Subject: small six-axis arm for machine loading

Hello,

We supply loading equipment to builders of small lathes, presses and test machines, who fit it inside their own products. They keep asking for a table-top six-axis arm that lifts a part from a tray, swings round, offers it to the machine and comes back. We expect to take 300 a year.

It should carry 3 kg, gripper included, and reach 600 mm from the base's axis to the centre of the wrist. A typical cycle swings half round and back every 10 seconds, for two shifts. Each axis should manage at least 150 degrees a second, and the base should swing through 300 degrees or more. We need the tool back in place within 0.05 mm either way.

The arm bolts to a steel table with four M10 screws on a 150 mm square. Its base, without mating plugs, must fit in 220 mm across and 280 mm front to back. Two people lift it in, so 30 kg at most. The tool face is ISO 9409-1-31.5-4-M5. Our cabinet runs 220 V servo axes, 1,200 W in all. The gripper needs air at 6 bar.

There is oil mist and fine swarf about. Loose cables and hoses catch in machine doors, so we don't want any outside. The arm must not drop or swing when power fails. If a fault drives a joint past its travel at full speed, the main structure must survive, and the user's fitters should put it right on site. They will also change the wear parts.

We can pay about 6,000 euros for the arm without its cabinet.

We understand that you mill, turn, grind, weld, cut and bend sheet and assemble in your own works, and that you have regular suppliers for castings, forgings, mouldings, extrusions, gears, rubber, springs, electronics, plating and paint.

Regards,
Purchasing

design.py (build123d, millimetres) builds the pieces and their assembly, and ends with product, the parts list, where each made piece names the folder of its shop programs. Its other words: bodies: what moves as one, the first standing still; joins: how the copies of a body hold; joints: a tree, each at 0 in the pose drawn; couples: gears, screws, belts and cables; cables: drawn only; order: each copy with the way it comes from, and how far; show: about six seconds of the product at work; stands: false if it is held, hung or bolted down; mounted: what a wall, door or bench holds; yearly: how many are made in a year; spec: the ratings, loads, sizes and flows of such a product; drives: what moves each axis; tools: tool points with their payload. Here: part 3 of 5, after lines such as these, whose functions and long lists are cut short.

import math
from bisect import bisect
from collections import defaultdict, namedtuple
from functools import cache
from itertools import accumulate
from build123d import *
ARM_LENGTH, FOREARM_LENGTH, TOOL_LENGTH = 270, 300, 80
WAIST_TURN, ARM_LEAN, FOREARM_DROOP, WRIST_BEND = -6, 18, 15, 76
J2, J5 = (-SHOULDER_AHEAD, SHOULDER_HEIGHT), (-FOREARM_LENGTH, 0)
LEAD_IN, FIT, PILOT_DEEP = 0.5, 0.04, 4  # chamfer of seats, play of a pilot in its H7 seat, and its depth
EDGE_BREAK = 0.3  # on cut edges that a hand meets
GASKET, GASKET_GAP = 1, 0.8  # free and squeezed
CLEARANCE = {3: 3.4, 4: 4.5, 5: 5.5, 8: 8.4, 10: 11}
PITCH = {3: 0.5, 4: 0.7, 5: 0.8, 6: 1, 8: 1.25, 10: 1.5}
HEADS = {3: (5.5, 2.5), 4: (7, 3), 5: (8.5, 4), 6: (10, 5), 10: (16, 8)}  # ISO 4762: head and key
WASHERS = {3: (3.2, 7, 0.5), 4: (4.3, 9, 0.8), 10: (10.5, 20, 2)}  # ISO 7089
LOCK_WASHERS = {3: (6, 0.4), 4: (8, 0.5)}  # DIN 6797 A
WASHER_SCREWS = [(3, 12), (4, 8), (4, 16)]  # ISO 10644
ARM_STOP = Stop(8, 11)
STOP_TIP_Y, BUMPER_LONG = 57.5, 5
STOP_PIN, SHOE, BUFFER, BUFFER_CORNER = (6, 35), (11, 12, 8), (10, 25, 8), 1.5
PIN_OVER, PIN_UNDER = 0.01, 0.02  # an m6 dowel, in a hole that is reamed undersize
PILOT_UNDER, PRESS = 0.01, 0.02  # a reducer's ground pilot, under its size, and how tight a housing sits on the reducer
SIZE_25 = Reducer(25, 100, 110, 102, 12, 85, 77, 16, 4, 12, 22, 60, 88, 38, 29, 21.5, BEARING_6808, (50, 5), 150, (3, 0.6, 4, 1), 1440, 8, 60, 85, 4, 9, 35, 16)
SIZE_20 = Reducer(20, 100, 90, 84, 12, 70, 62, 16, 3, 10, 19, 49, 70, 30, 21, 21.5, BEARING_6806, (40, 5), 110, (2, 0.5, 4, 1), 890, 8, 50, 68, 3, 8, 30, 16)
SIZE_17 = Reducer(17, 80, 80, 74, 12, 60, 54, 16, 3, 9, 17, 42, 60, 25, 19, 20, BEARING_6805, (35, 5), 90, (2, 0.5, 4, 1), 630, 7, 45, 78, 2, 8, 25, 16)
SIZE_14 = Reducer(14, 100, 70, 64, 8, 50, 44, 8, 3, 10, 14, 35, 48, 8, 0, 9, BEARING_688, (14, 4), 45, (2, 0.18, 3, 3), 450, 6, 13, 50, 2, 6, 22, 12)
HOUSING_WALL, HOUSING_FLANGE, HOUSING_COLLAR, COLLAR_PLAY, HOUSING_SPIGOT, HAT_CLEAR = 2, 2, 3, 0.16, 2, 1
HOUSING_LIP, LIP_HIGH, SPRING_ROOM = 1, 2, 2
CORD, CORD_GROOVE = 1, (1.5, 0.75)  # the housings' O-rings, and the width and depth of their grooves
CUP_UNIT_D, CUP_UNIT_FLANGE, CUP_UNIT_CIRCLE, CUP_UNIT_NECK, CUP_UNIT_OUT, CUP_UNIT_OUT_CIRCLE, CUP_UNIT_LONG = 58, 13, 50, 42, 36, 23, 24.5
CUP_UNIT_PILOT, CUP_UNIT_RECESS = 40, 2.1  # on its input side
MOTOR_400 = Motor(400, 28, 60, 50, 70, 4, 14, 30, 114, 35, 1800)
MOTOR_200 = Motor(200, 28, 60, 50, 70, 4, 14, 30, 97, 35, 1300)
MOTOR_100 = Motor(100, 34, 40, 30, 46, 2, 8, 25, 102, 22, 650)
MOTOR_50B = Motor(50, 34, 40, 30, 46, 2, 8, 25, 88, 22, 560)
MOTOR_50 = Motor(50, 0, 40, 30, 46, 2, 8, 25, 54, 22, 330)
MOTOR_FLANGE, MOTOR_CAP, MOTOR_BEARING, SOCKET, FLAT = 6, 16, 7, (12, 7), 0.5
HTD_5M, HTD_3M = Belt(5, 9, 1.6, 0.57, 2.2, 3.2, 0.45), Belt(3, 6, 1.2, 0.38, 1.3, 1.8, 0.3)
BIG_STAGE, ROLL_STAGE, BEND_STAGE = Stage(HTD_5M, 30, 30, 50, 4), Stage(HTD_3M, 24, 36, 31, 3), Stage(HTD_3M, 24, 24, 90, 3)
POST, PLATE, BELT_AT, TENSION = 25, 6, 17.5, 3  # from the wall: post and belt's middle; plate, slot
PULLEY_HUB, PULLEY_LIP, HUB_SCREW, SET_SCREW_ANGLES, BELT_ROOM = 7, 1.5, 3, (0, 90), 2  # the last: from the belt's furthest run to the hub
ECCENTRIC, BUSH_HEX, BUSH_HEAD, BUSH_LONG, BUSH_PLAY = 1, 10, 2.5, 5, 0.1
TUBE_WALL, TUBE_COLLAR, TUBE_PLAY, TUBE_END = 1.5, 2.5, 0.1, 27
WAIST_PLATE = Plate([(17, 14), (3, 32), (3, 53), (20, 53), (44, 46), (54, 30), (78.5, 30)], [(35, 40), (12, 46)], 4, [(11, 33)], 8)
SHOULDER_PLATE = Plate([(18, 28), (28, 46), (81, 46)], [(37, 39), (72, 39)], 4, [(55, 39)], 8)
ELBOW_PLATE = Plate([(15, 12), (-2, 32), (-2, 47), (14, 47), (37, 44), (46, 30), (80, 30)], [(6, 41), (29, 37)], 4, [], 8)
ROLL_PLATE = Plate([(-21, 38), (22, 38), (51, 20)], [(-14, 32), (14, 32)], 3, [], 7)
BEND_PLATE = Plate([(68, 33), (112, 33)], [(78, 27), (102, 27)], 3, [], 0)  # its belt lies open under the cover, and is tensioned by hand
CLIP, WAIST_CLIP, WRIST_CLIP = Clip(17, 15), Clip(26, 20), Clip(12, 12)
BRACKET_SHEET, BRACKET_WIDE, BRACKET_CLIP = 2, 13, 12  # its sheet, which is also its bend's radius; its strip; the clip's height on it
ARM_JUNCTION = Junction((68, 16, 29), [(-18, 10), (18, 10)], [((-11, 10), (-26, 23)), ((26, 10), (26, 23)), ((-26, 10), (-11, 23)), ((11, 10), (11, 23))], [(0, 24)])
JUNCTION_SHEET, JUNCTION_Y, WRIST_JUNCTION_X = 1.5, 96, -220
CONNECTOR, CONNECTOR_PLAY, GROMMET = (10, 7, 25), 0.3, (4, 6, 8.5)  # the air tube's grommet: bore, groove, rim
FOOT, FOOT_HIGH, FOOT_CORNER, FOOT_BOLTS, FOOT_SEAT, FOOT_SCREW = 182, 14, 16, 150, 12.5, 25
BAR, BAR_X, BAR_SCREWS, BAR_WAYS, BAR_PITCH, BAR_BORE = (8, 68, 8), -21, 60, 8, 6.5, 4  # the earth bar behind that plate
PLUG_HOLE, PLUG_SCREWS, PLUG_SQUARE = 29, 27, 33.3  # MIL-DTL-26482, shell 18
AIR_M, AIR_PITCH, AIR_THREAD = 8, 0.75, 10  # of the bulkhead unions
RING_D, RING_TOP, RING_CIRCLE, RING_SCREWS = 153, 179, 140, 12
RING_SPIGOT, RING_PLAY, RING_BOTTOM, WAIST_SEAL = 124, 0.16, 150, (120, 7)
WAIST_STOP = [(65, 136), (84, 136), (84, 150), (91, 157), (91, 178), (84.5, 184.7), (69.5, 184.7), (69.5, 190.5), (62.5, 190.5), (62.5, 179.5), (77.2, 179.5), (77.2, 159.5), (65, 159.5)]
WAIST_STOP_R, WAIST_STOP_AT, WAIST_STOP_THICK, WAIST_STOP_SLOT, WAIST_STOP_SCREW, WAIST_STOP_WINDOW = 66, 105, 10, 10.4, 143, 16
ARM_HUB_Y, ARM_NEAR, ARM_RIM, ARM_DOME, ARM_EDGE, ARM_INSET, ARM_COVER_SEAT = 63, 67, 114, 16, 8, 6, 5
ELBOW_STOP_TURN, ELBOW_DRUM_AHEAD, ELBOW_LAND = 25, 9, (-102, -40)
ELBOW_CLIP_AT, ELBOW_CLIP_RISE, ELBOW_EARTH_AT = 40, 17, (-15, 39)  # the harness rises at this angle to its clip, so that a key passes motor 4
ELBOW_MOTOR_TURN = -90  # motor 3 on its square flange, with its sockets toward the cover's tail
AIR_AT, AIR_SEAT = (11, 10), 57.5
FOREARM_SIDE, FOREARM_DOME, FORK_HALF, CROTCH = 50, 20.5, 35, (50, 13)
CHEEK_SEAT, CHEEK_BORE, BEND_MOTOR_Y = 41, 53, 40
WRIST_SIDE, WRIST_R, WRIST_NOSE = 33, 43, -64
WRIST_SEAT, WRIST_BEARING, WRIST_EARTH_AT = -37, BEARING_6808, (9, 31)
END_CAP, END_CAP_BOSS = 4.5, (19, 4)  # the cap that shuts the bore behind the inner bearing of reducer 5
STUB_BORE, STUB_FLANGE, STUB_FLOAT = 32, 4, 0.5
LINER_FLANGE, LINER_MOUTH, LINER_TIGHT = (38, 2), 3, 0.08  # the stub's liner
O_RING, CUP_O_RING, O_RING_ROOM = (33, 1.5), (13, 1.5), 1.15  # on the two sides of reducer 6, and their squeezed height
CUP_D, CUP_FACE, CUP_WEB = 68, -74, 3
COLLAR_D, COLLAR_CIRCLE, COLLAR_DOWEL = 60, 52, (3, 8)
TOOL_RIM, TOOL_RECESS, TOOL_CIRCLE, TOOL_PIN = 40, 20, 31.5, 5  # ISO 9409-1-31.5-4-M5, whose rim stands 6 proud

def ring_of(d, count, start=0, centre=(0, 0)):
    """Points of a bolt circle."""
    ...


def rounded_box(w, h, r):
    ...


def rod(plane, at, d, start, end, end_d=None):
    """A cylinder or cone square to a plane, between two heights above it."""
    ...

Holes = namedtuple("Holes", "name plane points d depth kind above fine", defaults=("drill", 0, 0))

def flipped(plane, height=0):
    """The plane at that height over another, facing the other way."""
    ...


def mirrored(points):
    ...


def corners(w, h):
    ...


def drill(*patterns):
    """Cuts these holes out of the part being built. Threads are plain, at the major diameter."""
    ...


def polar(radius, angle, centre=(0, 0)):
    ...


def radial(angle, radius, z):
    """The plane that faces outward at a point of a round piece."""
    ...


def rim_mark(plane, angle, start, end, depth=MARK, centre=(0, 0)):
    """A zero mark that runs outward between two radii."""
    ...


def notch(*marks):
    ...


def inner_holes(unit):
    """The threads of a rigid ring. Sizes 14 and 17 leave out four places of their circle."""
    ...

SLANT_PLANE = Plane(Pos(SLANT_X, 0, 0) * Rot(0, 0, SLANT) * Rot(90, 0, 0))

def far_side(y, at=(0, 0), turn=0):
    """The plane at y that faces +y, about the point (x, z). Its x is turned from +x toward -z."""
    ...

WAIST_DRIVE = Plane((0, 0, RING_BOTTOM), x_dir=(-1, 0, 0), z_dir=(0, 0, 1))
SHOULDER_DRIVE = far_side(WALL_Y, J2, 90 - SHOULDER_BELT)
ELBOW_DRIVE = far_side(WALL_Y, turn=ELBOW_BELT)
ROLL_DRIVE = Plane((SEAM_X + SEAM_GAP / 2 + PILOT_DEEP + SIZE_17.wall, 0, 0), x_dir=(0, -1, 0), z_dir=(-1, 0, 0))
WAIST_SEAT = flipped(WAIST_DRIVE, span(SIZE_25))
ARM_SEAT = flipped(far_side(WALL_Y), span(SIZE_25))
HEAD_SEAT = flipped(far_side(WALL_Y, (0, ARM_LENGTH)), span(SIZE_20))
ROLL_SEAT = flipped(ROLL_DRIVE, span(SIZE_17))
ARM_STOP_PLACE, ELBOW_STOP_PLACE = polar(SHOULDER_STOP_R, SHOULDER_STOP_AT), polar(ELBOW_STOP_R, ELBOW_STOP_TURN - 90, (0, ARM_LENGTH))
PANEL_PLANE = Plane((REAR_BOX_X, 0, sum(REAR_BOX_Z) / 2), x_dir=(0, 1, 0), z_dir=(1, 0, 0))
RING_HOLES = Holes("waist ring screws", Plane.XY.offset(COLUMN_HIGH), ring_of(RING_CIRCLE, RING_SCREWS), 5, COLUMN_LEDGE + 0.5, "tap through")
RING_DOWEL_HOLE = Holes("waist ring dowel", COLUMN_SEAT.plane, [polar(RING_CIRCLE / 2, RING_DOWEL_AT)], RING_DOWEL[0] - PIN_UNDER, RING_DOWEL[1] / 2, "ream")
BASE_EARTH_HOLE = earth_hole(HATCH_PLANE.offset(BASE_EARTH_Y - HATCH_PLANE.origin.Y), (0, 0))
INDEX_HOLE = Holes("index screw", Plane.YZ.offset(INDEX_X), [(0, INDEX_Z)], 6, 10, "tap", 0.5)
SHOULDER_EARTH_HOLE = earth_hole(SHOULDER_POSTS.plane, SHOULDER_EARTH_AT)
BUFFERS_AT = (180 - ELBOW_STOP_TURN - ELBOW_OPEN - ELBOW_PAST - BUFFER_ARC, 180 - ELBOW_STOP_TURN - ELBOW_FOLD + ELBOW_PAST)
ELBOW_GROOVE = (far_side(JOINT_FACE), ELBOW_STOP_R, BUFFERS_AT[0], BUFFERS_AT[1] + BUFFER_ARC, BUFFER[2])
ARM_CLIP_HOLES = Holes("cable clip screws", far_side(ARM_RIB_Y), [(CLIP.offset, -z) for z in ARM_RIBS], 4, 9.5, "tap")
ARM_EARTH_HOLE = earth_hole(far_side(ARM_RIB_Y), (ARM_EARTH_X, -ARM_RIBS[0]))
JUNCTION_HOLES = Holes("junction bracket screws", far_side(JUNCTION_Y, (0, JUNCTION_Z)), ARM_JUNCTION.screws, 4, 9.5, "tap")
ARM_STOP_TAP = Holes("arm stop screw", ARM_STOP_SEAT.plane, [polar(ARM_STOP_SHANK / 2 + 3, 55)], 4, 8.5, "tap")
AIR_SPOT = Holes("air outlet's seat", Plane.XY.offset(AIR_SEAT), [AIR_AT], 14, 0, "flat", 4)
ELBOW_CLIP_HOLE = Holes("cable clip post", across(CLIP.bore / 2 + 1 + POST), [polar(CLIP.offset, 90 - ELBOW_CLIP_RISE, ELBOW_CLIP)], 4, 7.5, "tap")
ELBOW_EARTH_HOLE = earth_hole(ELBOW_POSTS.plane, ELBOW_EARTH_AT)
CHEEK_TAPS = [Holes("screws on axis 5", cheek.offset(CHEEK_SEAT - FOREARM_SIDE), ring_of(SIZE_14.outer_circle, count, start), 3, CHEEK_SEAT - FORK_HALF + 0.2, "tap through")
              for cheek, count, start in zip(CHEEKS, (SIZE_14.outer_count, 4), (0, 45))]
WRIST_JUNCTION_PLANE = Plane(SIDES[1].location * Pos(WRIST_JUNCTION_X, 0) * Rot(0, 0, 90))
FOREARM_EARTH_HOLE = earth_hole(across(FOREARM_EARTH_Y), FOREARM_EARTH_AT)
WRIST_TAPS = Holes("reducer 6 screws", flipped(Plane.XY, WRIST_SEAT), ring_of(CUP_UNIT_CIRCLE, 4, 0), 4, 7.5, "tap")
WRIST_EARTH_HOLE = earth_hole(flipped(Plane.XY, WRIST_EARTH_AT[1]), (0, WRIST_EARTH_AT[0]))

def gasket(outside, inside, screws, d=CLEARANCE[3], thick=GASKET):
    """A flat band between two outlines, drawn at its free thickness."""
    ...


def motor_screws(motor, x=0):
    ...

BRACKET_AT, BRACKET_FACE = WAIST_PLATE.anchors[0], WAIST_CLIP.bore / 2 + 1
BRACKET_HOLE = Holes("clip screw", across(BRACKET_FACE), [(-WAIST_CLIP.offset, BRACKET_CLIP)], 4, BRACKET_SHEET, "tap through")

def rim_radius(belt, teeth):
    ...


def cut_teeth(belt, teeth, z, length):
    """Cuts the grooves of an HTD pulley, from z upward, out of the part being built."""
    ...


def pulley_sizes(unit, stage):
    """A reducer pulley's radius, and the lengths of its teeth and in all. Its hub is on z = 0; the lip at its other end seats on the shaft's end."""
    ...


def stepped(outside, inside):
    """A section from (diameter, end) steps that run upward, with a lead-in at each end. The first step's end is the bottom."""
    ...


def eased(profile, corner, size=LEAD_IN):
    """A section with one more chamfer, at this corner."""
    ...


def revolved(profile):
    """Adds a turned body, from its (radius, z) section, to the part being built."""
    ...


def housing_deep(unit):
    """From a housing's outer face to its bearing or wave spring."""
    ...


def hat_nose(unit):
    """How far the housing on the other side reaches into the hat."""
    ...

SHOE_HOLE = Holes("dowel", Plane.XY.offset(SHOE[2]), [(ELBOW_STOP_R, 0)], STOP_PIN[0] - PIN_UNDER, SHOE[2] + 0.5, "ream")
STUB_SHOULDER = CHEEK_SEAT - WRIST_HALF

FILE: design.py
STUB_PROFILE = stepped([(0, -STUB_FLANGE), (SIZE_14.d - 0.5, 0), (CHEEK_BORE - FIT / 2, CHEEK_SEAT - FORK_HALF - 0.5), (WRIST_BEARING.bore + 3, STUB_SHOULDER - STUB_FLOAT),
                        (WRIST_BEARING.bore - 0.02, STUB_SHOULDER + WRIST_BEARING.wide)], [(0, -STUB_FLANGE), (STUB_BORE, STUB_SHOULDER + WRIST_BEARING.wide)])
STUB_HOLES = Holes("cheek screws", flipped(Plane.XY, -STUB_FLANGE), CHEEK_TAPS[1].points, CLEARANCE[3], STUB_FLANGE)


@cache
def make_wrist_stub():
    """The hollow journal opposite reducer 5, through which the leads of motor 6 pass. Its bearing floats on a g6 seat, as the reducer's locates the wrist"""
    with BuildPart() as stub:
        revolved(STUB_PROFILE)
        drill(STUB_HOLES)
    return stub.part


LINER_PROFILE = stepped([(0, -STUB_FLANGE - LINER_FLANGE[1]), (LINER_FLANGE[0], -STUB_FLANGE), (STUB_BORE + LINER_TIGHT, STUB_SHOULDER + WRIST_BEARING.wide)],
                        [(0, -STUB_FLANGE - LINER_FLANGE[1]), (STUB_BORE - 2 * TUBE_WALL, STUB_SHOULDER + WRIST_BEARING.wide)])


@cache
def make_wrist_liner():
    """Keeps the leads of motor 6 off the stub's steel. Its mouth is rounded where they turn into their loop"""
    with BuildPart() as liner:
        revolved(LINER_PROFILE)
        with BuildSketch(Plane.XZ) as mouth:
            with Locations((STUB_BORE / 2 - TUBE_WALL + LINER_MOUTH, LINER_MOUTH - STUB_FLANGE - LINER_FLANGE[1])):
                Rectangle(LINER_MOUTH, LINER_MOUTH, align=Align.MAX)
                Circle(LINER_MOUTH, mode=Mode.SUBTRACT)
        revolve(mouth.sketch, axis=Axis.Z, mode=Mode.SUBTRACT)
    return liner.part


ADAPTER_TOP = PLATE + 2
ADAPTER_PROFILE = stepped([(0, 0), (CUP_UNIT_D - 0.5, PLATE), (CUP_UNIT_PILOT - FIT / 2, ADAPTER_TOP)], [(0, 0), (MOTOR_50.pilot, ADAPTER_TOP)])
ADAPTER_HOLES = [Holes("reducer screws", Plane.XY.offset(PLATE), WRIST_TAPS.points, CLEARANCE[4], PLATE), Holes("motor screws", Plane.XY.offset(PLATE), motor_screws(MOTOR_50), 4, PLATE, "tap through")]
ADAPTER_GROOVE = (O_RING[0] - 0.2, O_RING[0] + 4, O_RING_ROOM - (PLATE + CUP_UNIT_RECESS - ADAPTER_TOP))  # inner and outer diameter, depth


@cache
def make_flange_motor_plate():
    """Pilots motor 6, on z = 0, in its reducer. An O-ring keeps the grease in, and the motor is bedded on it with liquid sealant"""
    inner, outer, depth = ADAPTER_GROOVE
    with BuildPart() as plate:
        revolved(ADAPTER_PROFILE)
        with BuildSketch(Plane.XY.offset(ADAPTER_TOP)):
            Circle(outer / 2)
            Circle(inner / 2, mode=Mode.SUBTRACT)
        extrude(amount=-depth, mode=Mode.SUBTRACT)
        drill(*ADAPTER_HOLES)
    return plate.part


# The last two are drawn with the tool upward, and z = 0 on the output of reducer 6.
OUTPUT_Z = WRIST_SEAT - PLATE - CUP_UNIT_LONG
CUP_BACK, CUP_TOP, TOOL_TOP = OUTPUT_Z - WRIST_NOSE + 0.5, OUTPUT_Z - CUP_FACE, OUTPUT_Z + TOOL_LENGTH
CUP_SEAL_D = CUP_O_RING[0] + 2 * CUP_O_RING[1]
CUP_PROFILE = [(d / 2, z) for d, z in (
    (0, O_RING_ROOM), (CUP_SEAL_D, O_RING_ROOM), (CUP_SEAL_D, 0), (CUP_UNIT_OUT, 0), (CUP_UNIT_OUT, CUP_BACK + LEAD_IN), (CUP_UNIT_OUT + 2 * LEAD_IN, CUP_BACK),
    (CUP_D - 2 * LEAD_IN, CUP_BACK), (CUP_D, CUP_BACK + LEAD_IN), (CUP_D, CUP_TOP - LEAD_IN), (CUP_D - 2 * LEAD_IN, CUP_TOP),
    (COLLAR_D + 2 * LEAD_IN, CUP_TOP), (COLLAR_D, CUP_TOP - LEAD_IN), (COLLAR_D, CUP_WEB), (0, CUP_WEB))]
CUP_MARK = rim_mark(flipped(Plane.XY, CUP_BACK), 90, CUP_D / 2 - 0.5, CUP_D / 2 + 3)
CUP_HOLES = [Holes("reducer screws", Plane.XY.offset(CUP_WEB), ring_of(CUP_UNIT_OUT_CIRCLE, 6), 4, CUP_WEB, "sink"),
             Holes("flange screws", Plane.XY.offset(CUP_WEB), ring_of(COLLAR_CIRCLE, 6, 30), 3, CUP_WEB - CUP_BACK, "tap through"),
             Holes("flange dowel", Plane.XY.offset(CUP_WEB), ring_of(COLLAR_CIRCLE, 1), COLLAR_DOWEL[0] - PIN_UNDER, CUP_WEB - CUP_BACK + 0.5, "ream")]
FLANGE_PROFILE = eased(stepped([(0, CUP_WEB), (COLLAR_D - FIT, CUP_TOP), (TOOL_RIM - 0.02, TOOL_TOP)], [(0, CUP_WEB), (TOOL_RECESS, TOOL_TOP)]), ((COLLAR_D - FIT) / 2, CUP_TOP), EDGE_BREAK)
FLANGE_HOLES = [Holes("cup screws", Plane.XY.offset(CUP_TOP), CUP_HOLES[1].points, 3, CUP_TOP - CUP_WEB, "sink"),
                Holes("tool screws", Plane.XY.offset(TOOL_TOP), ring_of(TOOL_CIRCLE, 4, 45), 5, TOOL_TOP - CUP_WEB, "tap through"),
                Holes("tool pin", Plane.XY.offset(TOOL_TOP), ring_of(TOOL_CIRCLE, 1), TOOL_PIN, TOOL_TOP - CUP_WEB + 0.5, "ream"),
                Holes("cup dowel", Plane.XY.offset(CUP_TOP), CUP_HOLES[2].points, COLLAR_DOWEL[0], CUP_TOP - CUP_WEB + 0.5, "ream")]


@cache
def make_output_cup():
    """The bright rim of the wrist. Its unbroken web and an O-ring close the bore of reducer 6, and its screws go in with sealant."""
    with BuildPart() as cup:
        revolved(CUP_PROFILE)
        notch(CUP_MARK)
        drill(*CUP_HOLES)
    return cup.part


@cache
def make_tool_flange():
    """Its face is ISO 9409-1-31.5-4-M5."""
    with BuildPart() as flange:
        revolved(FLANGE_PROFILE)
        drill(*FLANGE_HOLES)
    return flange.part



GAP = 0.2  # between the parts of a unit
UPSIDE_DOWN = Rot(180, 0, 0)


def ring(outer, inner, start, end):
    """Adds a plain ring to the part being built."""
    revolved([(inner / 2, start), (outer / 2, start), (outer / 2, end), (inner / 2, end)])


def hexagon(flats, start, end, mode=Mode.ADD):
    with BuildSketch(Plane.XY.offset(start)) as outline:
        RegularPolygon(flats / 2, 6, major_radius=False)
    extrude(outline.sketch, amount=end - start, mode=mode)


def flat(angle, d, start, end):
    """Cuts a set screw's flat on a shaft of the part being built."""
    add(Rot(0, 0, angle) * Pos(d / 2 - FLAT + 1, 0, (start + end) / 2) * Solid.make_box(2, d, abs(end - start), Plane((-1, -d / 2, -abs(end - start) / 2))), mode=Mode.SUBTRACT)


def thread(d, start, end, male=False, fine=0):
    return {"male": male, "d": d, "pitch": fine or PITCH[d], "from": list(start), "to": list(end)}


def threads(*patterns):
    return [thread(holes.d, *(holes.plane.from_local_coords((*p, z)) for z in (0, -holes.depth))) for holes in patterns for p in holes.points]


@cache
def make_screw(m, length, head="cap"):
    d, key = HEADS[m]
    top = {"cap": [(d / 2, 0), (d / 2, 0.9 * m), (0.45 * d, m), (0, m)], "button": [(0.95 * m, 0), (0.95 * m, 0.1 * m), (0.75 * m, 0.35 * m), (0.45 * m, 0.55 * m), (0, 0.55 * m)],
           "sunk": [(1.12 * m, 0), (0, 0)], "set": [(0, 0)]}[head]
    with BuildPart() as screw:
        revolved([(0, -length), (0.38 * m, -length), (m / 2, 0.12 * m - length), (m / 2, -0.62 * m * (head == "sunk")), *top])
        hexagon({"cap": key, "set": m / 2}.get(head, key - 0.5), top[-1][1] - 0.45 * m, top[-1][1], Mode.SUBTRACT)
    return screw.part


@cache
def make_washer(m):
    bore_d, d, thick = WASHERS[m]
    with BuildPart() as washer:
        ring(d, bore_d, 0, thick)
    return washer.part


@cache
def make_washer_screw(m, length):
    """A screw with its captive washer, which lies on z = 0."""
    _, d, thick = WASHERS[m]
    with BuildPart() as screw:
        ring(d, 0, 0, thick)
        with Locations((0, 0, thick)):
            add(make_screw(m, length))
    return screw.part


@cache
def make_lock_washer(m):
    """Its teeth are left out"""
    return make_plain_ring(LOCK_WASHERS[m][0], WASHERS[m][0], LOCK_WASHERS[m][1])


@cache
def make_air_nut():
    with BuildPart() as nut:
        hexagon(13, 0, 4)
        Cylinder(AIR_M / 2, 8, mode=Mode.SUBTRACT)
    return nut.part


def rigid_ring_taps(unit):
    return Holes("", flipped(Plane.XY), inner_holes(unit), unit.m, unit.inner_screw - unit.wall - HOUSING_FLANGE * bool(unit.bore) + 1.5, "tap")


# A hat-type unit's parts all have the rigid ring's face on z = 0.
BRIM, HAT_WALL, CAM_AT, UNIT_SEAL = 5, 0.6, 2, (4, 3)  # the seal's section: twice the height, and the width
DIAPHRAGM = 3  # how far it lies under the rim's face
SEAL_SQUEEZE = 0.3


def hat_sizes(unit):
    """Where the teeth end, and the unit's length."""
    return unit.step + 2, unit.step + unit.ring


def input_bearings(unit):
    """Where the input shaft's two bearings start."""
    return -unit.bearing.wide, hat_sizes(unit)[1] - hat_nose(unit)


@cache
def make_circular_spline(unit):
    """The rigid ring."""
    with BuildPart() as spline:
        ring(unit.pilot - PILOT_UNDER, unit.hat + 2 * HAT_WALL + 2 * GAP, 0, hat_sizes(unit)[0])
        drill(rigid_ring_taps(unit))
    return spline.part


@cache
def make_flexspline(unit):
    """The hat: its barrel and its diaphragm are thin and flex, and only its rim is thick."""
    top = hat_sizes(unit)[1]
    with BuildPart() as spline:
        ring(unit.hat + 2 * HAT_WALL, unit.hat, CAM_AT, top - DIAPHRAGM)
        ring(unit.rim, unit.hat, top - DIAPHRAGM - HAT_WALL, top - DIAPHRAGM)
        ring(unit.d - FIT, unit.rim, top - BRIM, top)
        drill(outer_ring_holes(unit))
    return spline.part


def outer_ring_holes(unit):
    return Holes("", Plane.XY.offset(unit.step + unit.ring), ring_of(unit.outer_circle, unit.outer_count), CLEARANCE[unit.m], unit.ring)

@cache
def make_inner_race(unit):
    """The crossed roller bearing that carries the joint: its inner ring, on the rigid ring."""
    teeth, top = hat_sizes(unit)
    with BuildPart() as race:
        ring(unit.pilot - FIT, unit.hat + 4, teeth, top - BRIM - GAP)
    return race.part


@cache
def make_outer_race(unit):
    """Its outer ring, under the hat's brim, with the recess of the seal."""
    with BuildPart() as race:
        ring(unit.d - FIT, unit.pilot + UNIT_SEAL[0], unit.step, unit.step + UNIT_SEAL[1])
        ring(unit.d - FIT, unit.pilot + GAP, unit.step + UNIT_SEAL[1], unit.step + unit.ring - BRIM)
        drill(outer_ring_holes(unit))
    return race.part


@cache
def make_joint_seal(unit):
    with BuildPart() as seal:
        ring(unit.pilot + UNIT_SEAL[0], unit.pilot - FIT - 2 * SEAL_SQUEEZE, unit.step, unit.step + UNIT_SEAL[1])
    return seal.part


@cache
def make_input_seal(unit):
    """Drawn free, with its back on z = 0. It goes over the shaft's flats on a sleeve. Its garter spring is left out"""
    (outer, wide), lip = unit.seal, unit.shaft / 2 - SEAL_SQUEEZE
    r = (outer + SEAL_SQUEEZE) / 2
    with BuildPart() as seal:
        revolved([(r, 0), (r, wide), (r - 1, wide), (r - 1, 1), (lip + 1.8, 1), (lip + 1.6, wide - 0.5), (lip + 0.6, wide - 0.5), (lip, wide - 1.3), (lip + 0.8, 0)])
    return seal.part


@cache
def make_end_cap():
    """Drawn free, with its back on z = 0. Its rubber skin and its steel cup are one"""
    d = SIZE_14.window + SEAL_SQUEEZE
    with BuildPart() as cap:
        ring(d, 0, 0, 1.5)
        ring(d, d - 3, 0, END_CAP)
    return cap.part


@cache
def make_wave_spring(unit):
    """A waved strip with a gap, on a bearing's outer ring. It is drawn 0.2 into each face that it presses on. Nested turns are drawn as one"""
    wide, strip, waves, turns = unit.spring
    thick = turns * strip
    rise, step = (SPRING_ROOM - thick) / 2 + 0.2, 60 // waves
    with BuildPart() as spring:
        for angle in range(step, 360, step):
            with BuildSketch(Plane.XZ.rotated((0, 0, angle))):
                with Locations(((unit.bearing.outer - wide) / 2 - GAP, SPRING_ROOM / 2 + rise * math.cos(math.radians(waves * angle)))):
                    Rectangle(wide, thick)
        loft()
    return spring.part


@cache
def make_bearing_ring(bearing, inner):
    """A deep groove ball bearing's inner ring with its raceway, or its outer ring with shields or seals, and balls. The balls are one ring"""
    section = (bearing.outer - bearing.bore) / 2
    between, pitch_r, ball_r = bearing.bore + round(0.64 * section, 1), (bearing.bore + section) / 2, 0.3 * section
    with BuildPart() as race:
        ring(*((between, bearing.bore) if inner else (bearing.outer, between + 0.1)), 0, bearing.wide)
        with Locations((0, 0, bearing.wide / 2)):
            Torus(pitch_r, ball_r + 0.1 * inner, mode=Mode.SUBTRACT if inner else Mode.ADD)
    return race.part


BEND_BELT_Y = CHEEK_SEAT + SIZE_14.ring + SIZE_14.cap + 0.3 + HTD_3M.width / 2 + 1.5


@cache
def make_wave_generator(unit):
    """The cam on its shaft, with a shoulder and a k5 seat for each bearing and a ground land for each seal: hollow and toward the wall, or solid and outward on size 14."""
    (teeth, top), (near, far), bearing = hat_sizes(unit), input_bearings(unit), unit.bearing
    face, wall = top + unit.cap, -HOUSING_FLANGE - unit.wall
    low, high = (wall - unit.out, face - LEAD_IN) if unit.bore else (near, face + unit.out)
    with BuildPart() as cam:
        ring(unit.hat - 2 * GAP, unit.bore, CAM_AT, teeth - 1)
        ring(bearing.bore + 2.5, unit.bore, 0, far)
        ring(bearing.bore + (PIN_OVER if unit.bore else PIN_OVER / 2), unit.bore, near, far + bearing.wide)
        ring(unit.shaft - 0.02, unit.bore, low, high)
        for angle in SET_SCREW_ANGLES:
            flat(*((-angle, unit.shaft, near - housing_deep(unit) - 1, low) if unit.bore else (angle, unit.shaft, face + 1, high)))
    return cam.part


CUP_UNIT_TAPS = Holes("", Plane.XY.offset(CUP_UNIT_LONG), ring_of(CUP_UNIT_OUT_CIRCLE, 6), 4, 8.5, "tap")
SHAFT_END = MOTOR_50.reach - PLATE


@cache
def make_flange_reducer_housing():
    with BuildPart() as housing:
        ring(CUP_UNIT_D - FIT, CUP_UNIT_PILOT, 0, CUP_UNIT_RECESS)
        ring(CUP_UNIT_D - FIT, 30 + 2 * GAP, CUP_UNIT_RECESS, CUP_UNIT_FLANGE - GAP)
        ring(CUP_UNIT_D - FIT, CUP_UNIT_OUT + 2 * GAP, CUP_UNIT_FLANGE - GAP, CUP_UNIT_FLANGE)
        ring(CUP_UNIT_NECK, CUP_UNIT_OUT + 2 * GAP, CUP_UNIT_FLANGE, CUP_UNIT_LONG + CUP_BACK - 0.5)
        drill(Holes("", Plane.XY.offset(CUP_UNIT_FLANGE), WRIST_TAPS.points, CLEARANCE[4], CUP_UNIT_FLANGE))
    return housing.part


@cache
def make_flange_reducer_output():
    with BuildPart() as output:
        ring(CUP_UNIT_OUT - FIT, 12 + 2 * GAP, CUP_UNIT_FLANGE, CUP_UNIT_LONG)
        drill(CUP_UNIT_TAPS)
    return output.part


@cache
def make_flange_wave_generator():
    """Its hub has the flat of the motor's shaft, and a bottom for the end screw. The Oldham coupling between hub and cam is left out"""
    with BuildPart() as cam:
        ring(30, CLEARANCE[3], 3, CUP_UNIT_FLANGE - 2 * GAP)
        ring(12, CLEARANCE[3], 3, SHAFT_END + 2.5)
        with BuildSketch():
            Circle(MOTOR_50.shaft / 2)
            with Locations((MOTOR_50.shaft - FLAT + 0.02, 0)):
                Rectangle(MOTOR_50.shaft, MOTOR_50.shaft, mode=Mode.SUBTRACT)
        extrude(amount=SHAFT_END, mode=Mode.SUBTRACT)
    return cam.part


def sockets(motor):
    """Where the power and the encoder socket stand: on the side, or on the end of a 50 W motor. Motor 6 has the glands of its flying leads there."""
    if motor.watts == 50:
        return [Vector(*((0, v) if motor.brake else (v, 0)), -motor.length - SOCKET[1] / 2) for v in (7, -7)]
    return [Vector(0, motor.square / 2 + SOCKET[1] / 2, z - motor.length) for z in (MOTOR_CAP + 10, MOTOR_CAP / 2)]


def socket_block(motor, k):
    """Adds the power (0) or encoder (1) socket to the part being built."""
    (wide, high), on_end = SOCKET, motor.watts == 50
    with Locations(sockets(motor)[k] + (Vector(0, 0, 1) if on_end else Vector(0, -2.5, 0))):
        Box(wide, *((wide, high + 2) if on_end else (high + 5, wide)))


def motor_bearings(motor):
    """Where the rear and the front bearing start. All parts of a motor have its face on z = 0."""
    return MOTOR_CAP + motor.brake - motor.length, -1 - MOTOR_BEARING


@cache
def make_stator(motor):
    """A servo motor's case and winding, with the seats of its bearings and its brake."""
    (rear, front), end = motor_bearings(motor), MOTOR_CAP - motor.length
    with BuildPart() as case:
        with BuildSketch():
            RectangleRounded(motor.square, motor.square, 4.5)
        extrude(amount=end)
        with BuildSketch(Plane.XY.offset(-MOTOR_FLANGE)):
            with Locations(*ring_of(motor.circle + 7, 4, 45)):
                RectangleRounded(13, 13, 3.8)
        extrude(amount=-motor.length, mode=Mode.SUBTRACT)
        ring(motor.pilot - FIT, 0, 0, 2.5)
        if motor.watts > 50:
            socket_block(motor, 0)
        rooms = [(motor.shaft + 2 * GAP, end, 3), (motor.square / 2 + 2 * GAP, rear, front), *((motor.bearing, z, z + MOTOR_BEARING) for z in (rear, front)), (0.7 * motor.square, end, rear)]
        add([rod(Plane.XY, (0, 0), d, low, high) for d, low, high in rooms if high > low], mode=Mode.SUBTRACT)
        drill(Holes("", Plane.XY, motor_screws(motor), CLEARANCE[4], MOTOR_FLANGE))
    return case.part


@cache
def make_motor_bearing(motor):
    with BuildPart() as bearing:
        ring(motor.bearing, motor.shaft + GAP, 0, MOTOR_BEARING)
    return bearing.part


@cache
def make_brake(motor):
    """The spring-applied brake: its coil and plates, on each side of the rotor's friction disc."""
    rear = motor_bearings(motor)[0]
    with BuildPart() as brake:
        ring(0.7 * motor.square, motor.shaft + 2 * GAP, rear - motor.brake, rear)
        add(rod(Plane.XY, (0, 0), 0.6 * motor.square + 2 * GAP, rear - BRAKE_DISC[0] + GAP, rear - BRAKE_DISC[1] - GAP), mode=Mode.SUBTRACT)
    return brake.part


@cache
def make_encoder(motor):
    """The encoder in its cap. A 50 W motor has both sockets on it."""
    with BuildPart() as cap:
        ring(motor.square - 6, 0, -motor.length, MOTOR_CAP - motor.length)
        for k in range(motor.watts > 50, 2):
            socket_block(motor, k)
        add(rod(Plane.XY, (0, 0), 0.6 * motor.square + 2, MOTOR_CAP / 2 - 1 - motor.length, MOTOR_CAP - motor.length), mode=Mode.SUBTRACT)
    return cap.part


SHAFT_TAP = Holes("", Plane.XY.offset(MOTOR_50.reach), [(0, 0)], 3, 7, "tap")
BRAKE_DISC = (5, 8)  # from the rear bearing


@cache
def make_rotor(motor):
    """The shaft, with its magnets, the brake's friction disc and the encoder's code disc."""
    (rear, front), code = motor_bearings(motor), MOTOR_CAP / 2 - motor.length
    with BuildPart() as rotor:
        ring(motor.shaft - 0.02, 0, code, motor.reach)
        ring(motor.square / 2, 0, rear + MOTOR_BEARING + GAP, front - GAP)
        ring(0.6 * motor.square, 0, code, code + 1.5)
        for angle in SET_SCREW_ANGLES if motor.brake else [0]:
            flat(angle, motor.shaft, 7, motor.reach)
        if motor.brake:
            ring(0.6 * motor.square, 0, rear - BRAKE_DISC[1], rear - BRAKE_DISC[0])
        else:
            drill(SHAFT_TAP)
    return rotor.part


def motor_pulley_taps(stage, shaft):
    r = rim_radius(stage.belt, stage.small)
    return [Holes("", radial(a, r, 0), [(0, 0)], stage.m, r - shaft / 2 + 1, "tap through", 1) for a in SET_SCREW_ANGLES]


@cache
def make_motor_pulley(stage, shaft):
    """A flanged HTD pulley, about its middle."""
    r, half = rim_radius(stage.belt, stage.small), stage.belt.width / 2 + 0.5
    with BuildPart() as pulley:
        ring(2 * r, shaft, -half, half)
        cut_teeth(stage.belt, stage.small, -half, 2 * half)
        for z in (-half - 1, half):
            ring(2 * round(r + 1.7), shaft, z, z + 1)
        drill(*motor_pulley_taps(stage, shaft))
    return pulley.part


@cache
def make_belt(stage):
    """The belt's back, lying on both pulleys."""
    def loop(out):
        a, b = rim_radius(stage.belt, stage.large) + out, rim_radius(stage.belt, stage.small) + out
        c = (a - b) / stage.centres
        p, q = ([(x + r * c, side * r * math.sqrt(1 - c * c)) for side in (1, -1)] for x, r in ((0, a), (stage.centres, b)))
        return Wire([Edge.make_three_point_arc(p[0], (-a, 0), p[1]), Edge.make_line(p[1], q[1]), Edge.make_three_point_arc(q[1], (stage.centres + b, 0), q[0]), Edge.make_line(q[0], p[0])])
    with BuildPart() as belt:
        extrude(Face(loop(stage.belt.back), [loop(0.01)]), amount=stage.belt.width / 2, both=True)
    return belt.part


@cache
def make_post(m):
    """A hexagon spacer with a stud at its foot, which carries a cable clip."""
    with BuildPart() as post:
        hexagon(HEADS[m][0], 0, POST)
        ring(m, 0, -6, 0)
        add(rod(Plane.XY, (0, 0), m, POST, POST - 12), mode=Mode.SUBTRACT)
    return post.part


@cache
def make_plain_ring(outer, inner, length):
    """Bumpers, pins, bearing rings and clinch standoffs."""
    with BuildPart() as part:
        ring(outer, inner, 0, length)
    return part.part


@cache
def make_waist_seal():
    """Drawn free: its rim and its lip stand into what they press on."""
    d, high, lip = WAIST_SEAL[0] + SEAL_SQUEEZE, WAIST_SEAL[1], (SIZE_25.d - FIT) / 2 - SEAL_SQUEEZE
    with BuildPart() as seal:
        revolved([(d / 2, 0), (d / 2, high), (lip + 1, high), (lip, 3.5), (lip, 2.5), (lip + 1.5, 2.5), (lip + 2.2, high - 1.5), (d / 2 - 1.5, high - 1.5), (d / 2 - 1.5, 0)])
    return seal.part


@cache
def make_o_ring(size):
    with BuildPart() as seal:
        Torus(sum(size) / 2, size[1] / 2)
    return seal.part


SOCKET_FLANGE, SOCKET_BACK, SOCKET_BARREL = 1.6, 16, (28.6, 13)


@cache
def make_panel_socket(key):
    """A flange socket, with its key turned so far."""
    d, high = SOCKET_BARREL
    with BuildPart() as socket:
        with BuildSketch():
            RectangleRounded(PLUG_SQUARE, PLUG_SQUARE, 3)
            with Locations(*corners(PLUG_SCREWS, PLUG_SCREWS)):
                Circle(CLEARANCE[3] / 2, mode=Mode.SUBTRACT)
        extrude(amount=SOCKET_FLANGE)
        ring(d - 1, 0, -SOCKET_BACK, 0)
        ring(d, d - 4, SOCKET_FLANGE, high)
        with Locations(Rot(0, 0, key) * Pos(0, d / 2 - 2.5, high / 2)):
            Box(2, 2, high - 2)
    return socket.part


@cache
def make_socket_gasket():
    return gasket(rounded_box(PLUG_SQUARE, PLUG_SQUARE, 3), Wire.make_circle(SOCKET_BARREL[0] / 2), corners(PLUG_SCREWS, PLUG_SCREWS))


@cache
def make_harness_connector(key):
    """Plug and socket, mated, with the latch at key. The socket's two springy ears hold it in its window; the bracket's face is z = 0."""
    (wide, high, long), side, behind = CONNECTOR, CONNECTOR[0] / 2, -JUNCTION_SHEET - 0.1
    with BuildPart() as connector:
        Box(wide, high, long)
        with Locations((0, 0, 1)):
            Box(wide + 3, high - 3, 2)
        with Locations((key, high / 2, long / 4)):
            Box(3, 5, 8)
        with BuildSketch(Plane.XZ):
            for way in (1, -1):
                Polygon(*[(way * x, z) for x, z in ((side - 0.5, behind), (side - 0.5, behind - 4), (side, behind - 4), (side + 0.6, behind))][::way], align=None)
        extrude(amount=2, both=True)
        with BuildSketch(Plane.XZ):
            for way in (1, -1):
                Polygon(*[(way * x, z) for x, z in ((side - 1.5, -0.3), (side - 1.5, -11), (side - 0.8, -11), (side - 0.8, -0.8), (side, -0.8), (side, -0.3))][::way], align=None)
        extrude(amount=high, both=True, mode=Mode.SUBTRACT)
    return connector.part


@cache
def make_grommet():
    bore_d, groove, rim = GROMMET
    with BuildPart() as grommet:
        ring(groove, bore_d, -JUNCTION_SHEET, 0)
        for z in (-JUNCTION_SHEET - 1.5, 0):
            ring(rim, bore_d, z, z + 1.5)
    return grommet.part


BUNDLE_X = MOTOR_50B.square / 2 + 4.2  # where the forearm's cables lie on motor 5
# Ties round motors 5, 2 and 6 and the leads on them: how far each is from its motor's face, and the line round which it is drawn shut.
Tie = namedtuple("Tie", "at outline")


def round_frame(motor):
    """The corners round a motor's grooved case, from its +x side over +y."""
    side, cut = motor.square / 2 + 0.05, motor.circle / math.sqrt(8) - 3.7
    return [(x, y) for k in range(4) for x, y, _ in (Vector(*p).rotate(Axis.Z, 90 * k) for p in ((side, cut), (cut, side)))]


BEND_TIE = Tie(64, [*round_frame(MOTOR_50B), (BUNDLE_X + 4.3, -4), (BUNDLE_X + 4.3, 4)])
LIFT_TIE = Tie(58, [round_frame(MOTOR_400)[0], (33, 33.5), (31, 35.5), (22, 35.8), *round_frame(MOTOR_400)[2:]])
FLANGE_TIE = Tie(49, [(12.8, 17.6), (11.4, 19.5), (-11.4, 19.5), (-12.8, 17.6), *(polar(MOTOR_50.square / 2 - 2.8, a) for a in range(165, 376, 10))])


@cache
def make_cable_tie(which):
    outline = (BEND_TIE, LIFT_TIE, FLANGE_TIE)[which].outline
    with BuildPart() as tie:
        with BuildSketch():
            inside = Polygon(*outline, align=None)
            offset(amount=1.1, kind=Kind.INTERSECTION)
            add(inside, mode=Mode.SUBTRACT)
            with Locations((min(x for x, _ in outline) - 1.8, 0)):
                Rectangle(3, 5)
        extrude(amount=1.8, both=True)
    return tie.part


EARTH_RING, EARTH_SHEET, EARTH_REACH, EARTH_BARREL = 8, 0.8, 9, (4, 7)


@cache
def make_earth_lug():
    """A ring terminal whose barrel is turned up."""
    (d, high), hole = EARTH_BARREL, WASHERS[4][0]
    with BuildPart() as lug:
        with BuildSketch():
            Circle(EARTH_RING / 2)
            SlotCenterPoint((EARTH_REACH / 2, 0), (EARTH_REACH, 0), d + 1)
            Circle(hole / 2, mode=Mode.SUBTRACT)
        extrude(amount=EARTH_SHEET)
        add(rod(Plane.XY, (EARTH_REACH, 0), d, 0, high))
    return lug.part


BAR_WAYS_AT = [BAR_PITCH * (k - (BAR_WAYS - 1) / 2) for k in range(BAR_WAYS)]


@cache
def make_earth_bar():
    """A cross hole and a clamping screw for each wire. The screws are drawn in one with the bar"""
    wide, long, high = BAR
    with BuildPart() as bar:
        Box(wide, long, high, align=(Align.CENTER, Align.CENTER, Align.MIN))
        add([rod(Plane.XY, (0, y), 5, high, high + 3) for y in BAR_WAYS_AT])
        drill(Holes("", Plane.YZ.offset(wide / 2), [(y, high / 2) for y in BAR_WAYS_AT], BAR_BORE, wide),
              Holes("", Plane.XY.offset(high), mirrored([(0, BAR_SCREWS / 2)]), CLEARANCE[4], high))
    return bar.part


@cache
def make_air_union():
    with BuildPart() as union:
        hexagon(11, 0, 5)
        ring(AIR_M, 0, -AIR_THREAD, 0)
        ring(10, 0, 5, 9)
        ring(11, 0, 9, 11)
        add(rod(Plane.XY, (0, 0), 4, -AIR_THREAD, 12), mode=Mode.SUBTRACT)
    return union.part


CLIP_TAB = 1.5


@cache
def make_cable_clip(size):
    with BuildPart() as clip:
        with BuildSketch(Plane.XZ):
            with Locations((-size.offset, size.bore / 2 + 1)):
                Circle(size.bore / 2 + 1)
            with Locations(((5 - size.offset) / 2, CLIP_TAB / 2)):
                Rectangle(size.offset + 5, CLIP_TAB)
            with Locations((-size.offset, size.bore / 2 + 1)):
                Circle(size.bore / 2, mode=Mode.SUBTRACT)
        extrude(amount=5, both=True)
        drill(Holes("", Plane.XY.offset(CLIP_TAB), [(0, 0)], CLEARANCE[4], CLIP_TAB))
    return clip.part


# ======== Where each copy stands, on which body, and the order in which it goes in

GROUND = Pos(0, 0, FOOT_SCREW - FOOT_SEAT - WASHERS[10][2])  # the table's top; the foot's screws go into it as far as z = 0
SHOULDER = GROUND * Rot(0, 0, WAIST_TURN)
ARM = SHOULDER * Pos(J2[0], 0, J2[1]) * Rot(0, -ARM_LEAN, 0)
ELBOW = ARM * Pos(0, 0, ARM_LENGTH) * Rot(0, ARM_LEAN - FOREARM_DROOP, 0)  # the forearm's too
WRIST = ELBOW * Pos(J5[0], 0, 0) * Rot(0, 90 - WRIST_BEND, 0)
TOOL = WRIST * UPSIDE_DOWN

AT, BODIES, JOINS = defaultdict(list), defaultdict(list, base=[]), []


def up(place):
    """The way in which a place's z axis points."""
    return [round(v, 6) for v in place.z_axis.direction]


def put(piece, link, *places):
    """Notes copies of a piece on a body, and gives their names."""
    AT[piece] += places
    names = [f"{piece}-{k + 1}" for k in range(len(AT[piece]) - len(places), len(AT[piece]))]
    BODIES[link] += names
    return names


def fit(piece, link, place, travel, points=((0, 0),), way=1):
    """The step that brings copies in along the z axis of their place."""
    return {"put": put(piece, link, *(place * Pos(*p) for p in points)), "from": [way * v for v in up(place)], "travel": travel}


def screws(m, length, link, face, points, kind="Screw"):
    return fit(f"{kind} M{m}x{length}", link, face, length + 2, points)


def with_washers(m, length, link, face, points):
    """Small screws come with their washers captive."""
    if (m, length) in WASHER_SCREWS:
        return [screws(m, length, link, face, points, "Washer screw")]
    return [fit(f"Washer M{m}", link, face, 3, points), screws(m, length, link, face * Pos(0, 0, WASHERS[m][2]), points)]


def group(name, steps, place, travel, way=1):
    """Steps that build something on the bench, and then bring it in along the z axis of a place."""
    return [{"group": name, "steps": steps}, {"put": [f"@{name}"], "from": [way * v for v in up(place)], "travel": travel}]


def joined(step, other, how):
    JOINS.extend([name, other, how] for name in step["put"])
    return step


def set_screws(m, length, link, pulley, shaft, z):
    return [screws(m, length, link, pulley * radial(a, shaft / 2 - FLAT + length, z).location, [(0, 0)], "Set screw") | {"travel": 25} for a in SET_SCREW_ANGLES]


Drive = namedtuple("Drive", "name title carrier output drive unit motor stage plate turn", defaults=[0])
WAIST = Drive("waist", "Waist", "base", "shoulder", GROUND * WAIST_DRIVE.location, SIZE_25, MOTOR_400, BIG_STAGE, WAIST_PLATE)
LIFT = Drive("shoulder", "Shoulder", "shoulder", "upper arm", SHOULDER * SHOULDER_DRIVE.location, SIZE_25, MOTOR_400, BIG_STAGE, SHOULDER_PLATE)
FOLD = Drive("elbow", "Elbow", "elbow", "upper arm", ELBOW * ELBOW_DRIVE.location, SIZE_20, MOTOR_200, BIG_STAGE, ELBOW_PLATE, ELBOW_MOTOR_TURN)
ROLL = Drive("roll", "Roll", "elbow", "forearm", ELBOW * ROLL_DRIVE.location, SIZE_17, MOTOR_100, ROLL_STAGE, ROLL_PLATE)
BEND = Drive("bend", "Bend", "forearm", "wrist", ELBOW * far_side(BEND_MOTOR_Y + PLATE + POST, J5).location, SIZE_14, MOTOR_50B, BEND_STAGE, BEND_PLATE)
COPY = defaultdict(dict)  # each axis's working parts, by their copies' names


def motor_name(motor):
    return f"{motor.watts} W" + ("" if motor.brake else " short")


def belt_name(stage):
    return f"Belt {stage.belt.pitch * round(2 * stage.centres / stage.belt.pitch + (stage.small + stage.large) / 2)}-{stage.belt.pitch}M"


def motor_place(axis):
    return axis.drive * Pos(axis.stage.centres, 0, -POST - PLATE) * Rot(0, 0, axis.turn)


def closed_by(axis, side, link, face, seal_at, onto, way):
    """A housing gets its lip seal and its O-ring on the bench, and is pressed on the reducer. way: from the reducer's face toward it."""
    size, outward = axis.unit.size, face * (UPSIDE_DOWN if way < 0 else Pos())
    housing = first(f"{side} bearing {'housing' if axis.unit.bore else 'cover'} {size}", link, face)
    seal = joined(fit(f"Input seal {size}", link, outward * Pos(0, 0, seal_at) * UPSIDE_DOWN, 10, way=-1), housing["put"][0], "press")
    cord = fit(f"{side} O-ring {size}", link, outward * Pos(0, 0, CORD_GROOVE[1] / 2), 20, way=-1)
    return group(f"{axis.name} {side.lower()} housing", [joined(housing, onto, "press"), seal, cord], outward, 40)


def hat_unit(axis, rigid_link, rigid_place, hat_link, hat_place):
    """The steps that take a reducer as it is bought, press its two input bearings on, and close the hat's side over the wave spring."""
    unit, parts, shaft = axis.unit, COPY[axis.name], f"{axis.name} input"
    on_rigid = [put(f"{part} {unit.size}", rigid_link, rigid_place)[0] for part in ("Circular spline", "Inner race")]
    on_hat = [put(f"{part} {unit.size}", hat_link, hat_place)[0] for part in ("Flexspline", "Outer race", "Joint seal")]
    parts["cam"], = put(f"Wave generator {unit.size}", shaft, rigid_place if unit.bore else hat_place)
    parts["rigid"], parts["flex"] = on_rigid[0], on_hat[0]
    steps = [{"put": [*on_rigid, *on_hat, parts["cam"]]}]
    for link, place, z, side in zip((rigid_link, hat_link), (rigid_place, hat_place), input_bearings(unit), (-1, 1)):
        rings = put(f"Input bearing {unit.size}", link, place * Pos(0, 0, z)) + put(f"Input inner ring {unit.size}", shaft, place * Pos(0, 0, z))
        JOINS.append([rings[1], parts["cam"], "press"])
        steps.append({"put": rings, "from": [side * v for v in up(place)], "travel": 35})
    return [*steps, fit(f"Wave spring {unit.size}", hat_link, hat_place * Pos(0, 0, input_bearings(unit)[1] + unit.bearing.wide), 25),
            *closed_by(axis, "Hat", hat_link, hat_place * Pos(0, 0, hat_sizes(unit)[1]), unit.cap, parts["flex"], 1)]


def reducer_on_link(axis, seat):
    """Liner and reducer, with its housings and pulley on, go into the output link's pocket and are screwed there."""
    unit, stage, size, parts, shaft = axis.unit, axis.stage, axis.unit.size, COPY[axis.name], f"{axis.name} input"
    inner = axis.drive * Pos(0, 0, unit.wall + HOUSING_FLANGE)
    pulley = axis.drive * UPSIDE_DOWN * Pos(0, 0, unit.out + PULLEY_LIP - pulley_sizes(unit, stage)[2])
    liner = fit(f"Cable tube {size}", axis.output, seat, 40)
    hat = seat * Rot(0, 0, 15) * UPSIDE_DOWN * Pos(0, 0, -unit.step - unit.ring - unit.cap)
    steps = [*hat_unit(axis, axis.carrier, inner, axis.output, hat), *closed_by(axis, "Pulley", axis.carrier, inner, unit.bearing.wide + housing_deep(unit), parts["rigid"], -1),
             fit(f"Pulley {size}", shaft, pulley, 28)]
    parts["large"], = steps[-1]["put"]
    steps += set_screws(HUB_SCREW, 8 if unit is SIZE_20 else 4, shaft, pulley, unit.shaft, PULLEY_HUB / 2)
    return [liner, *group(f"{axis.name} reducer", steps, seat, 90),
            screws(unit.m, unit.outer_screw, axis.output, seat * Pos(0, 0, unit.cap + unit.ring), ring_of(unit.outer_circle, unit.outer_count, 15))]


def rigid_ring_screws(axis):
    return screws(axis.unit.m, axis.unit.inner_screw, axis.carrier, axis.drive * UPSIDE_DOWN, inner_holes(axis.unit))


def servo(name, motor, carrier, place, screw=12):
    parts = COPY[name]
    parts["stator"], = put(f"Stator {motor_name(motor)}", carrier, place)
    parts["rotor"], = put(f"Rotor {motor_name(motor)}", f"{name} rotor", place)
    inside = put(f"Motor bearing {motor_name(motor)}", carrier, *(place * Pos(0, 0, z) for z in motor_bearings(motor)))
    inside += [put(f"{part} {motor_name(motor)}", carrier, place)[0] for part in ["Encoder"] + ["Brake"] * bool(motor.brake)]
    return [{"put": [parts["stator"], parts["rotor"], *inside], "from": [-v for v in up(place)], "travel": 40},
            screws(4, screw, carrier, place * Pos(0, 0, -MOTOR_FLANGE) * UPSIDE_DOWN, [(x, -y) for x, y in motor_screws(motor)]) | {"travel": motor.length + 10}]


def motor_pulley(stage, shaft, link, place):
    steps = [fit(f"Motor pulley {stage.belt.pitch}M", link, place, 25)]
    return steps + set_screws(stage.m, 10 if stage is BIG_STAGE else 5, link, place, shaft, 0)


def motor_set(axis, belt_at=BELT_AT):
    """Plate, motor and pulley, built on the bench."""
    steps = [{"put": put(f"{axis.title} motor plate", axis.carrier, axis.drive * Pos(0, 0, -POST) * UPSIDE_DOWN)}, *servo(axis.name, axis.motor, axis.carrier, motor_place(axis))]
    pulley = motor_pulley(axis.stage, axis.motor.shaft, f"{axis.name} rotor", axis.drive * Pos(axis.stage.centres, 0, -belt_at) * Rot(0, 0, axis.turn))
    COPY[axis.name]["small"], = pulley[0]["put"]
    return steps + pulley


def belt(axis, belt_at=BELT_AT):
    COPY[axis.name]["belt"], = put(belt_name(axis.stage), axis.carrier, axis.drive * Pos(0, 0, -belt_at))
    return {"put": [COPY[axis.name]["belt"]], "in_place": "wound"}


def plate_face(axis):
    return axis.drive * Pos(0, 0, -POST - PLATE) * UPSIDE_DOWN


def clip(size, link, place, points=((0, 0),), screw=8, way_in=None):
    step = fit(f"Cable clip {size.bore}", link, place, 30, points)
    return [step | ({"from": way_in, "travel": 130} if way_in else {}), screws(4, screw, link, place * Pos(0, 0, CLIP_TAB), points)]


def motor_on_posts(axis, travel, opening=None, anchor=()):
    """The motor goes in with the belt looped on, is pushed away by the two bushes to tension it, and is screwed down. anchor: what holds the harness on its plate."""
    face, m, ((x, y), sliding) = plate_face(axis), axis.plate.m, axis.plate.posts
    bushes = [fit(f"Eccentric bush M{m}", axis.carrier, face * Pos(x, 0) * Rot(0, 0, turn), 10, [(0, y - ECCENTRIC)]) for turn in (0, 180)]
    return [*group(f"{axis.name} motor", [*motor_set(axis), *anchor], opening or face, travel), belt(axis), *bushes,
            screws(m, 16, axis.carrier, face * Pos(0, 0, BUSH_HEAD), mirrored([(x, y)])), *with_washers(m, 4 * m, axis.carrier, face, mirrored([sliding]))]


def posts(axis):
    return fit(f"Motor post M{axis.plate.m}", axis.carrier, axis.drive * UPSIDE_DOWN, 10, mirrored(axis.plate.posts))


def tied(piece, tie, link, place, motor_part):
    return joined(first(piece, link, place * Pos(0, 0, -tie.at)), motor_part, "tie") | {"in_place": "tied"}


def connectors(junction, link, bracket, name):
    """Power and encoder connectors snap into a bracket's windows."""
    return [joined(fit(f"{kind} connector", link, bracket * Rot(90, 0, 0), 20, slots), name, "snap") for kind, slots in zip(("Power", "Encoder"), zip(*junction.slots))]


def covered(title, link, rim, holes, travel):
    """Gasket, cover and screws on a rim. A toothed washer under the first screw earths the cover through its paint."""
    seat, points = holes[0].plane.origin.Z, holes[0].points
    heads = rim * Pos(0, 0, GASKET_GAP + seat)
    return [fit(f"{title} gasket", link, rim * Pos(0, 0, (GASKET_GAP - GASKET) / 2), travel), fit(f"{title} cover", link, rim * Pos(0, 0, GASKET_GAP), travel),
            fit("Lock washer M3", link, heads, 15, points[:1]), screws(3, round(seat + 7), link, heads * Pos(0, 0, LOCK_WASHERS[3][1]), points[:1]),
            screws(3, round(seat + 7), link, heads, points[1:])]


def lug_places(place, angles):
    return [place * Pos(0, 0, LOCK_WASHERS[4][1] + k * EARTH_SHEET) * Rot(0, 0, angle) for k, angle in enumerate(angles)]


def earthed(link, travel=10):
    """A link's earth lugs on a screw of their own, over a toothed washer."""
    place, angles = EARTHS[link]
    lugs = lug_places(place, angles)
    return [fit("Lock washer M4", link, place, 3), *(fit("Earth lug", link, lug, travel) for lug in lugs), *with_washers(4, 8, link, lugs[-1] * Pos(0, 0, EARTH_SHEET), [(0, 0)])]


def first(piece, link, place):
    return {"put": put(piece, link, place)}


def on(link, holes):
    """The mouth of the first of these holes."""
    return link * holes.plane.location * Pos(*holes.points[0])


PANEL_AT = GROUND * PANEL_PLANE.offset(GASKET_GAP).location
BAR_AT = PANEL_AT * Pos(BAR_X, 0) * UPSIDE_DOWN
# Each earth screw, and how its lugs are turned: that of the wire which comes, and that of the wire which goes on.
EARTHS = {"base": (on(GROUND, BASE_EARTH_HOLE), (-60, 180)), "shoulder": (on(SHOULDER, SHOULDER_EARTH_HOLE), (120, 0)),
          "upper arm": (on(ARM, ARM_EARTH_HOLE), (-10, -80)), "elbow": (on(ELBOW, ELBOW_EARTH_HOLE), (180, -90)), "forearm": (on(ELBOW, FOREARM_EARTH_HOLE), (-35, 30)),
          "wrist": (on(WRIST, WRIST_EARTH_HOLE), [90])}


def build_waist():
    top = GROUND * Pos(0, 0, RING_TOP)
    ring_steps = [first("Waist ring", "base", GROUND), joined(fit("Waist seal", "base", top * Pos(0, 0, -WAIST_SEAL[1]), 10), "Waist ring-1", "press")]
    dowel = joined(fit("Ring dowel", "base", on(GROUND, RING_DOWEL_HOLE) * Pos(0, 0, -RING_DOWEL_HOLE.depth), 20), "Pedestal-1", "press")
    outward = GROUND * radial(WAIST_STOP_AT, WAIST_STOP[1][0], WAIST_STOP_SCREW).location
    stop = fit("Waist stop", "base", GROUND * Rot(0, 0, WAIST_STOP_AT) * Rot(90, 0, 0) * Pos(0, 0, -WAIST_STOP_THICK / 2), 35) | {"from": up(outward)}
    shoulder = [first("Shoulder", "shoulder", SHOULDER), screws(6, 8, "shoulder", SHOULDER * INDEX_HOLE.plane.location, INDEX_HOLE.points), *reducer_on_link(WAIST, SHOULDER * WAIST_SEAT.location)]
    face = plate_face(WAIST)
    anchor = [fit("Harness bracket", "base", face, 130), screws(4, 8, "base", face * Pos(0, 0, BRACKET_SHEET), [BRACKET_AT]),
              *clip(WAIST_CLIP, "base", face * BRACKET_HOLE.plane.location * Pos(*BRACKET_HOLE.points[0]) * Rot(0, 0, 180), screw=6)]
    return [first("Pedestal", "base", GROUND), dowel, *group("waist ring", ring_steps, top, 50), screws(5, 30, "base", top, RING_HOLES.points), stop, screws(5, 30, "base", outward, [(0, 0)]),
            *group("shoulder", shoulder, top, 90), rigid_ring_screws(WAIST), posts(WAIST), *motor_on_posts(WAIST, 160, anchor=anchor), *earthed("base")]


ARM_BRACKET, WRIST_BRACKET = ARM * JUNCTION_HOLES.plane.location, ELBOW * WRIST_JUNCTION_PLANE.location

def build_upper_arm():
    rib, stop = ARM * ARM_CLIP_HOLES.plane.location, ARM * far_side(STOP_TIP_Y, ARM_STOP_PLACE).location
    shoe = ARM * far_side(ARM_HUB_Y - SHOE[2], (0, ARM_LENGTH), 90 - ELBOW_STOP_TURN).location
    bumper = joined(fit(f"Stop bumper {ARM_STOP.pin}", "upper arm", stop, 10, way=-1), "Arm stop-1", "press")
    pin = joined(fit(f"Stop pin {STOP_PIN[0]}", "upper arm", shoe, STOP_PIN[1], SHOE_HOLE.points, -1), "Upper arm-1", "press")
    arm = [first("Upper arm", "upper arm", ARM), pin, joined(fit("Stop shoe", "upper arm", shoe, 12, way=-1), pin["put"][0], "press"),
           *group("arm stop", [first("Arm stop", "upper arm", stop), bumper], stop, 60), *with_washers(4, 8, "upper arm", on(ARM, ARM_STOP_TAP), [(0, 0)]),
           *reducer_on_link(LIFT, ARM * ARM_SEAT.location), *reducer_on_link(FOLD, ARM * HEAD_SEAT.location),
           fit("Junction bracket", "upper arm", ARM_BRACKET, 30), screws(4, 10, "upper arm", ARM_BRACKET * Pos(0, 0, JUNCTION_SHEET), ARM_JUNCTION.screws),
           *connectors(ARM_JUNCTION, "upper arm", ARM_BRACKET, "Junction bracket-1"), fit("Grommet", "upper arm", ARM_BRACKET * Rot(90, 0, 0), 10, ARM_JUNCTION.air),
           *earthed("upper arm"), *clip(CLIP, "upper arm", rib, ARM_CLIP_HOLES.points)]
    foot = plate_face(LIFT) * Pos(*SHOULDER_PLATE.anchors[0]) * Rot(0, 0, -90)
    anchor = [fit("Post M4", "shoulder", foot, 10), *clip(CLIP, "shoulder", foot * Pos(0, 0, POST))]
    return [*group("upper arm", arm, LIFT.drive, 60), rigid_ring_screws(LIFT), *motor_on_posts(LIFT, 140, anchor=anchor), *earthed("shoulder"),
            tied("Shoulder cable tie", LIFT_TIE, "shoulder", motor_place(LIFT), COPY["shoulder"]["stator"])]


def build_elbow():
    forearm = [first("Forearm", "forearm", ELBOW), *reducer_on_link(ROLL, ELBOW * ROLL_SEAT.location)]
    buffers = [joined(fit("Elbow buffer", "elbow", ELBOW * ELBOW_GROOVE[0].location * Rot(0, 0, angle), 10), "Elbow-1", "glue") for angle in BUFFERS_AT]
    elbow = [first("Elbow", "elbow", ELBOW), *buffers, *group("forearm", forearm, ROLL.drive, 60), rigid_ring_screws(ROLL), posts(ROLL)]
    foot = on(ELBOW, ELBOW_CLIP_HOLE) * Rot(0, 0, 90 - ELBOW_CLIP_RISE)
    return [*group("elbow", elbow, FOLD.drive, 60, -1), rigid_ring_screws(FOLD), *motor_on_posts(ROLL, 200),
            fit("Post M4", "elbow", foot, 10), *clip(CLIP, "elbow", foot * Pos(0, 0, POST), way_in=[-v for v in up(ROLL.drive)]),
            *motor_on_posts(FOLD, 160, ELBOW * SLANT_PLANE.location), *earthed("elbow"), fit("Air union", "elbow", ELBOW * AIR_SPOT.plane.location, 20, [AIR_AT])]
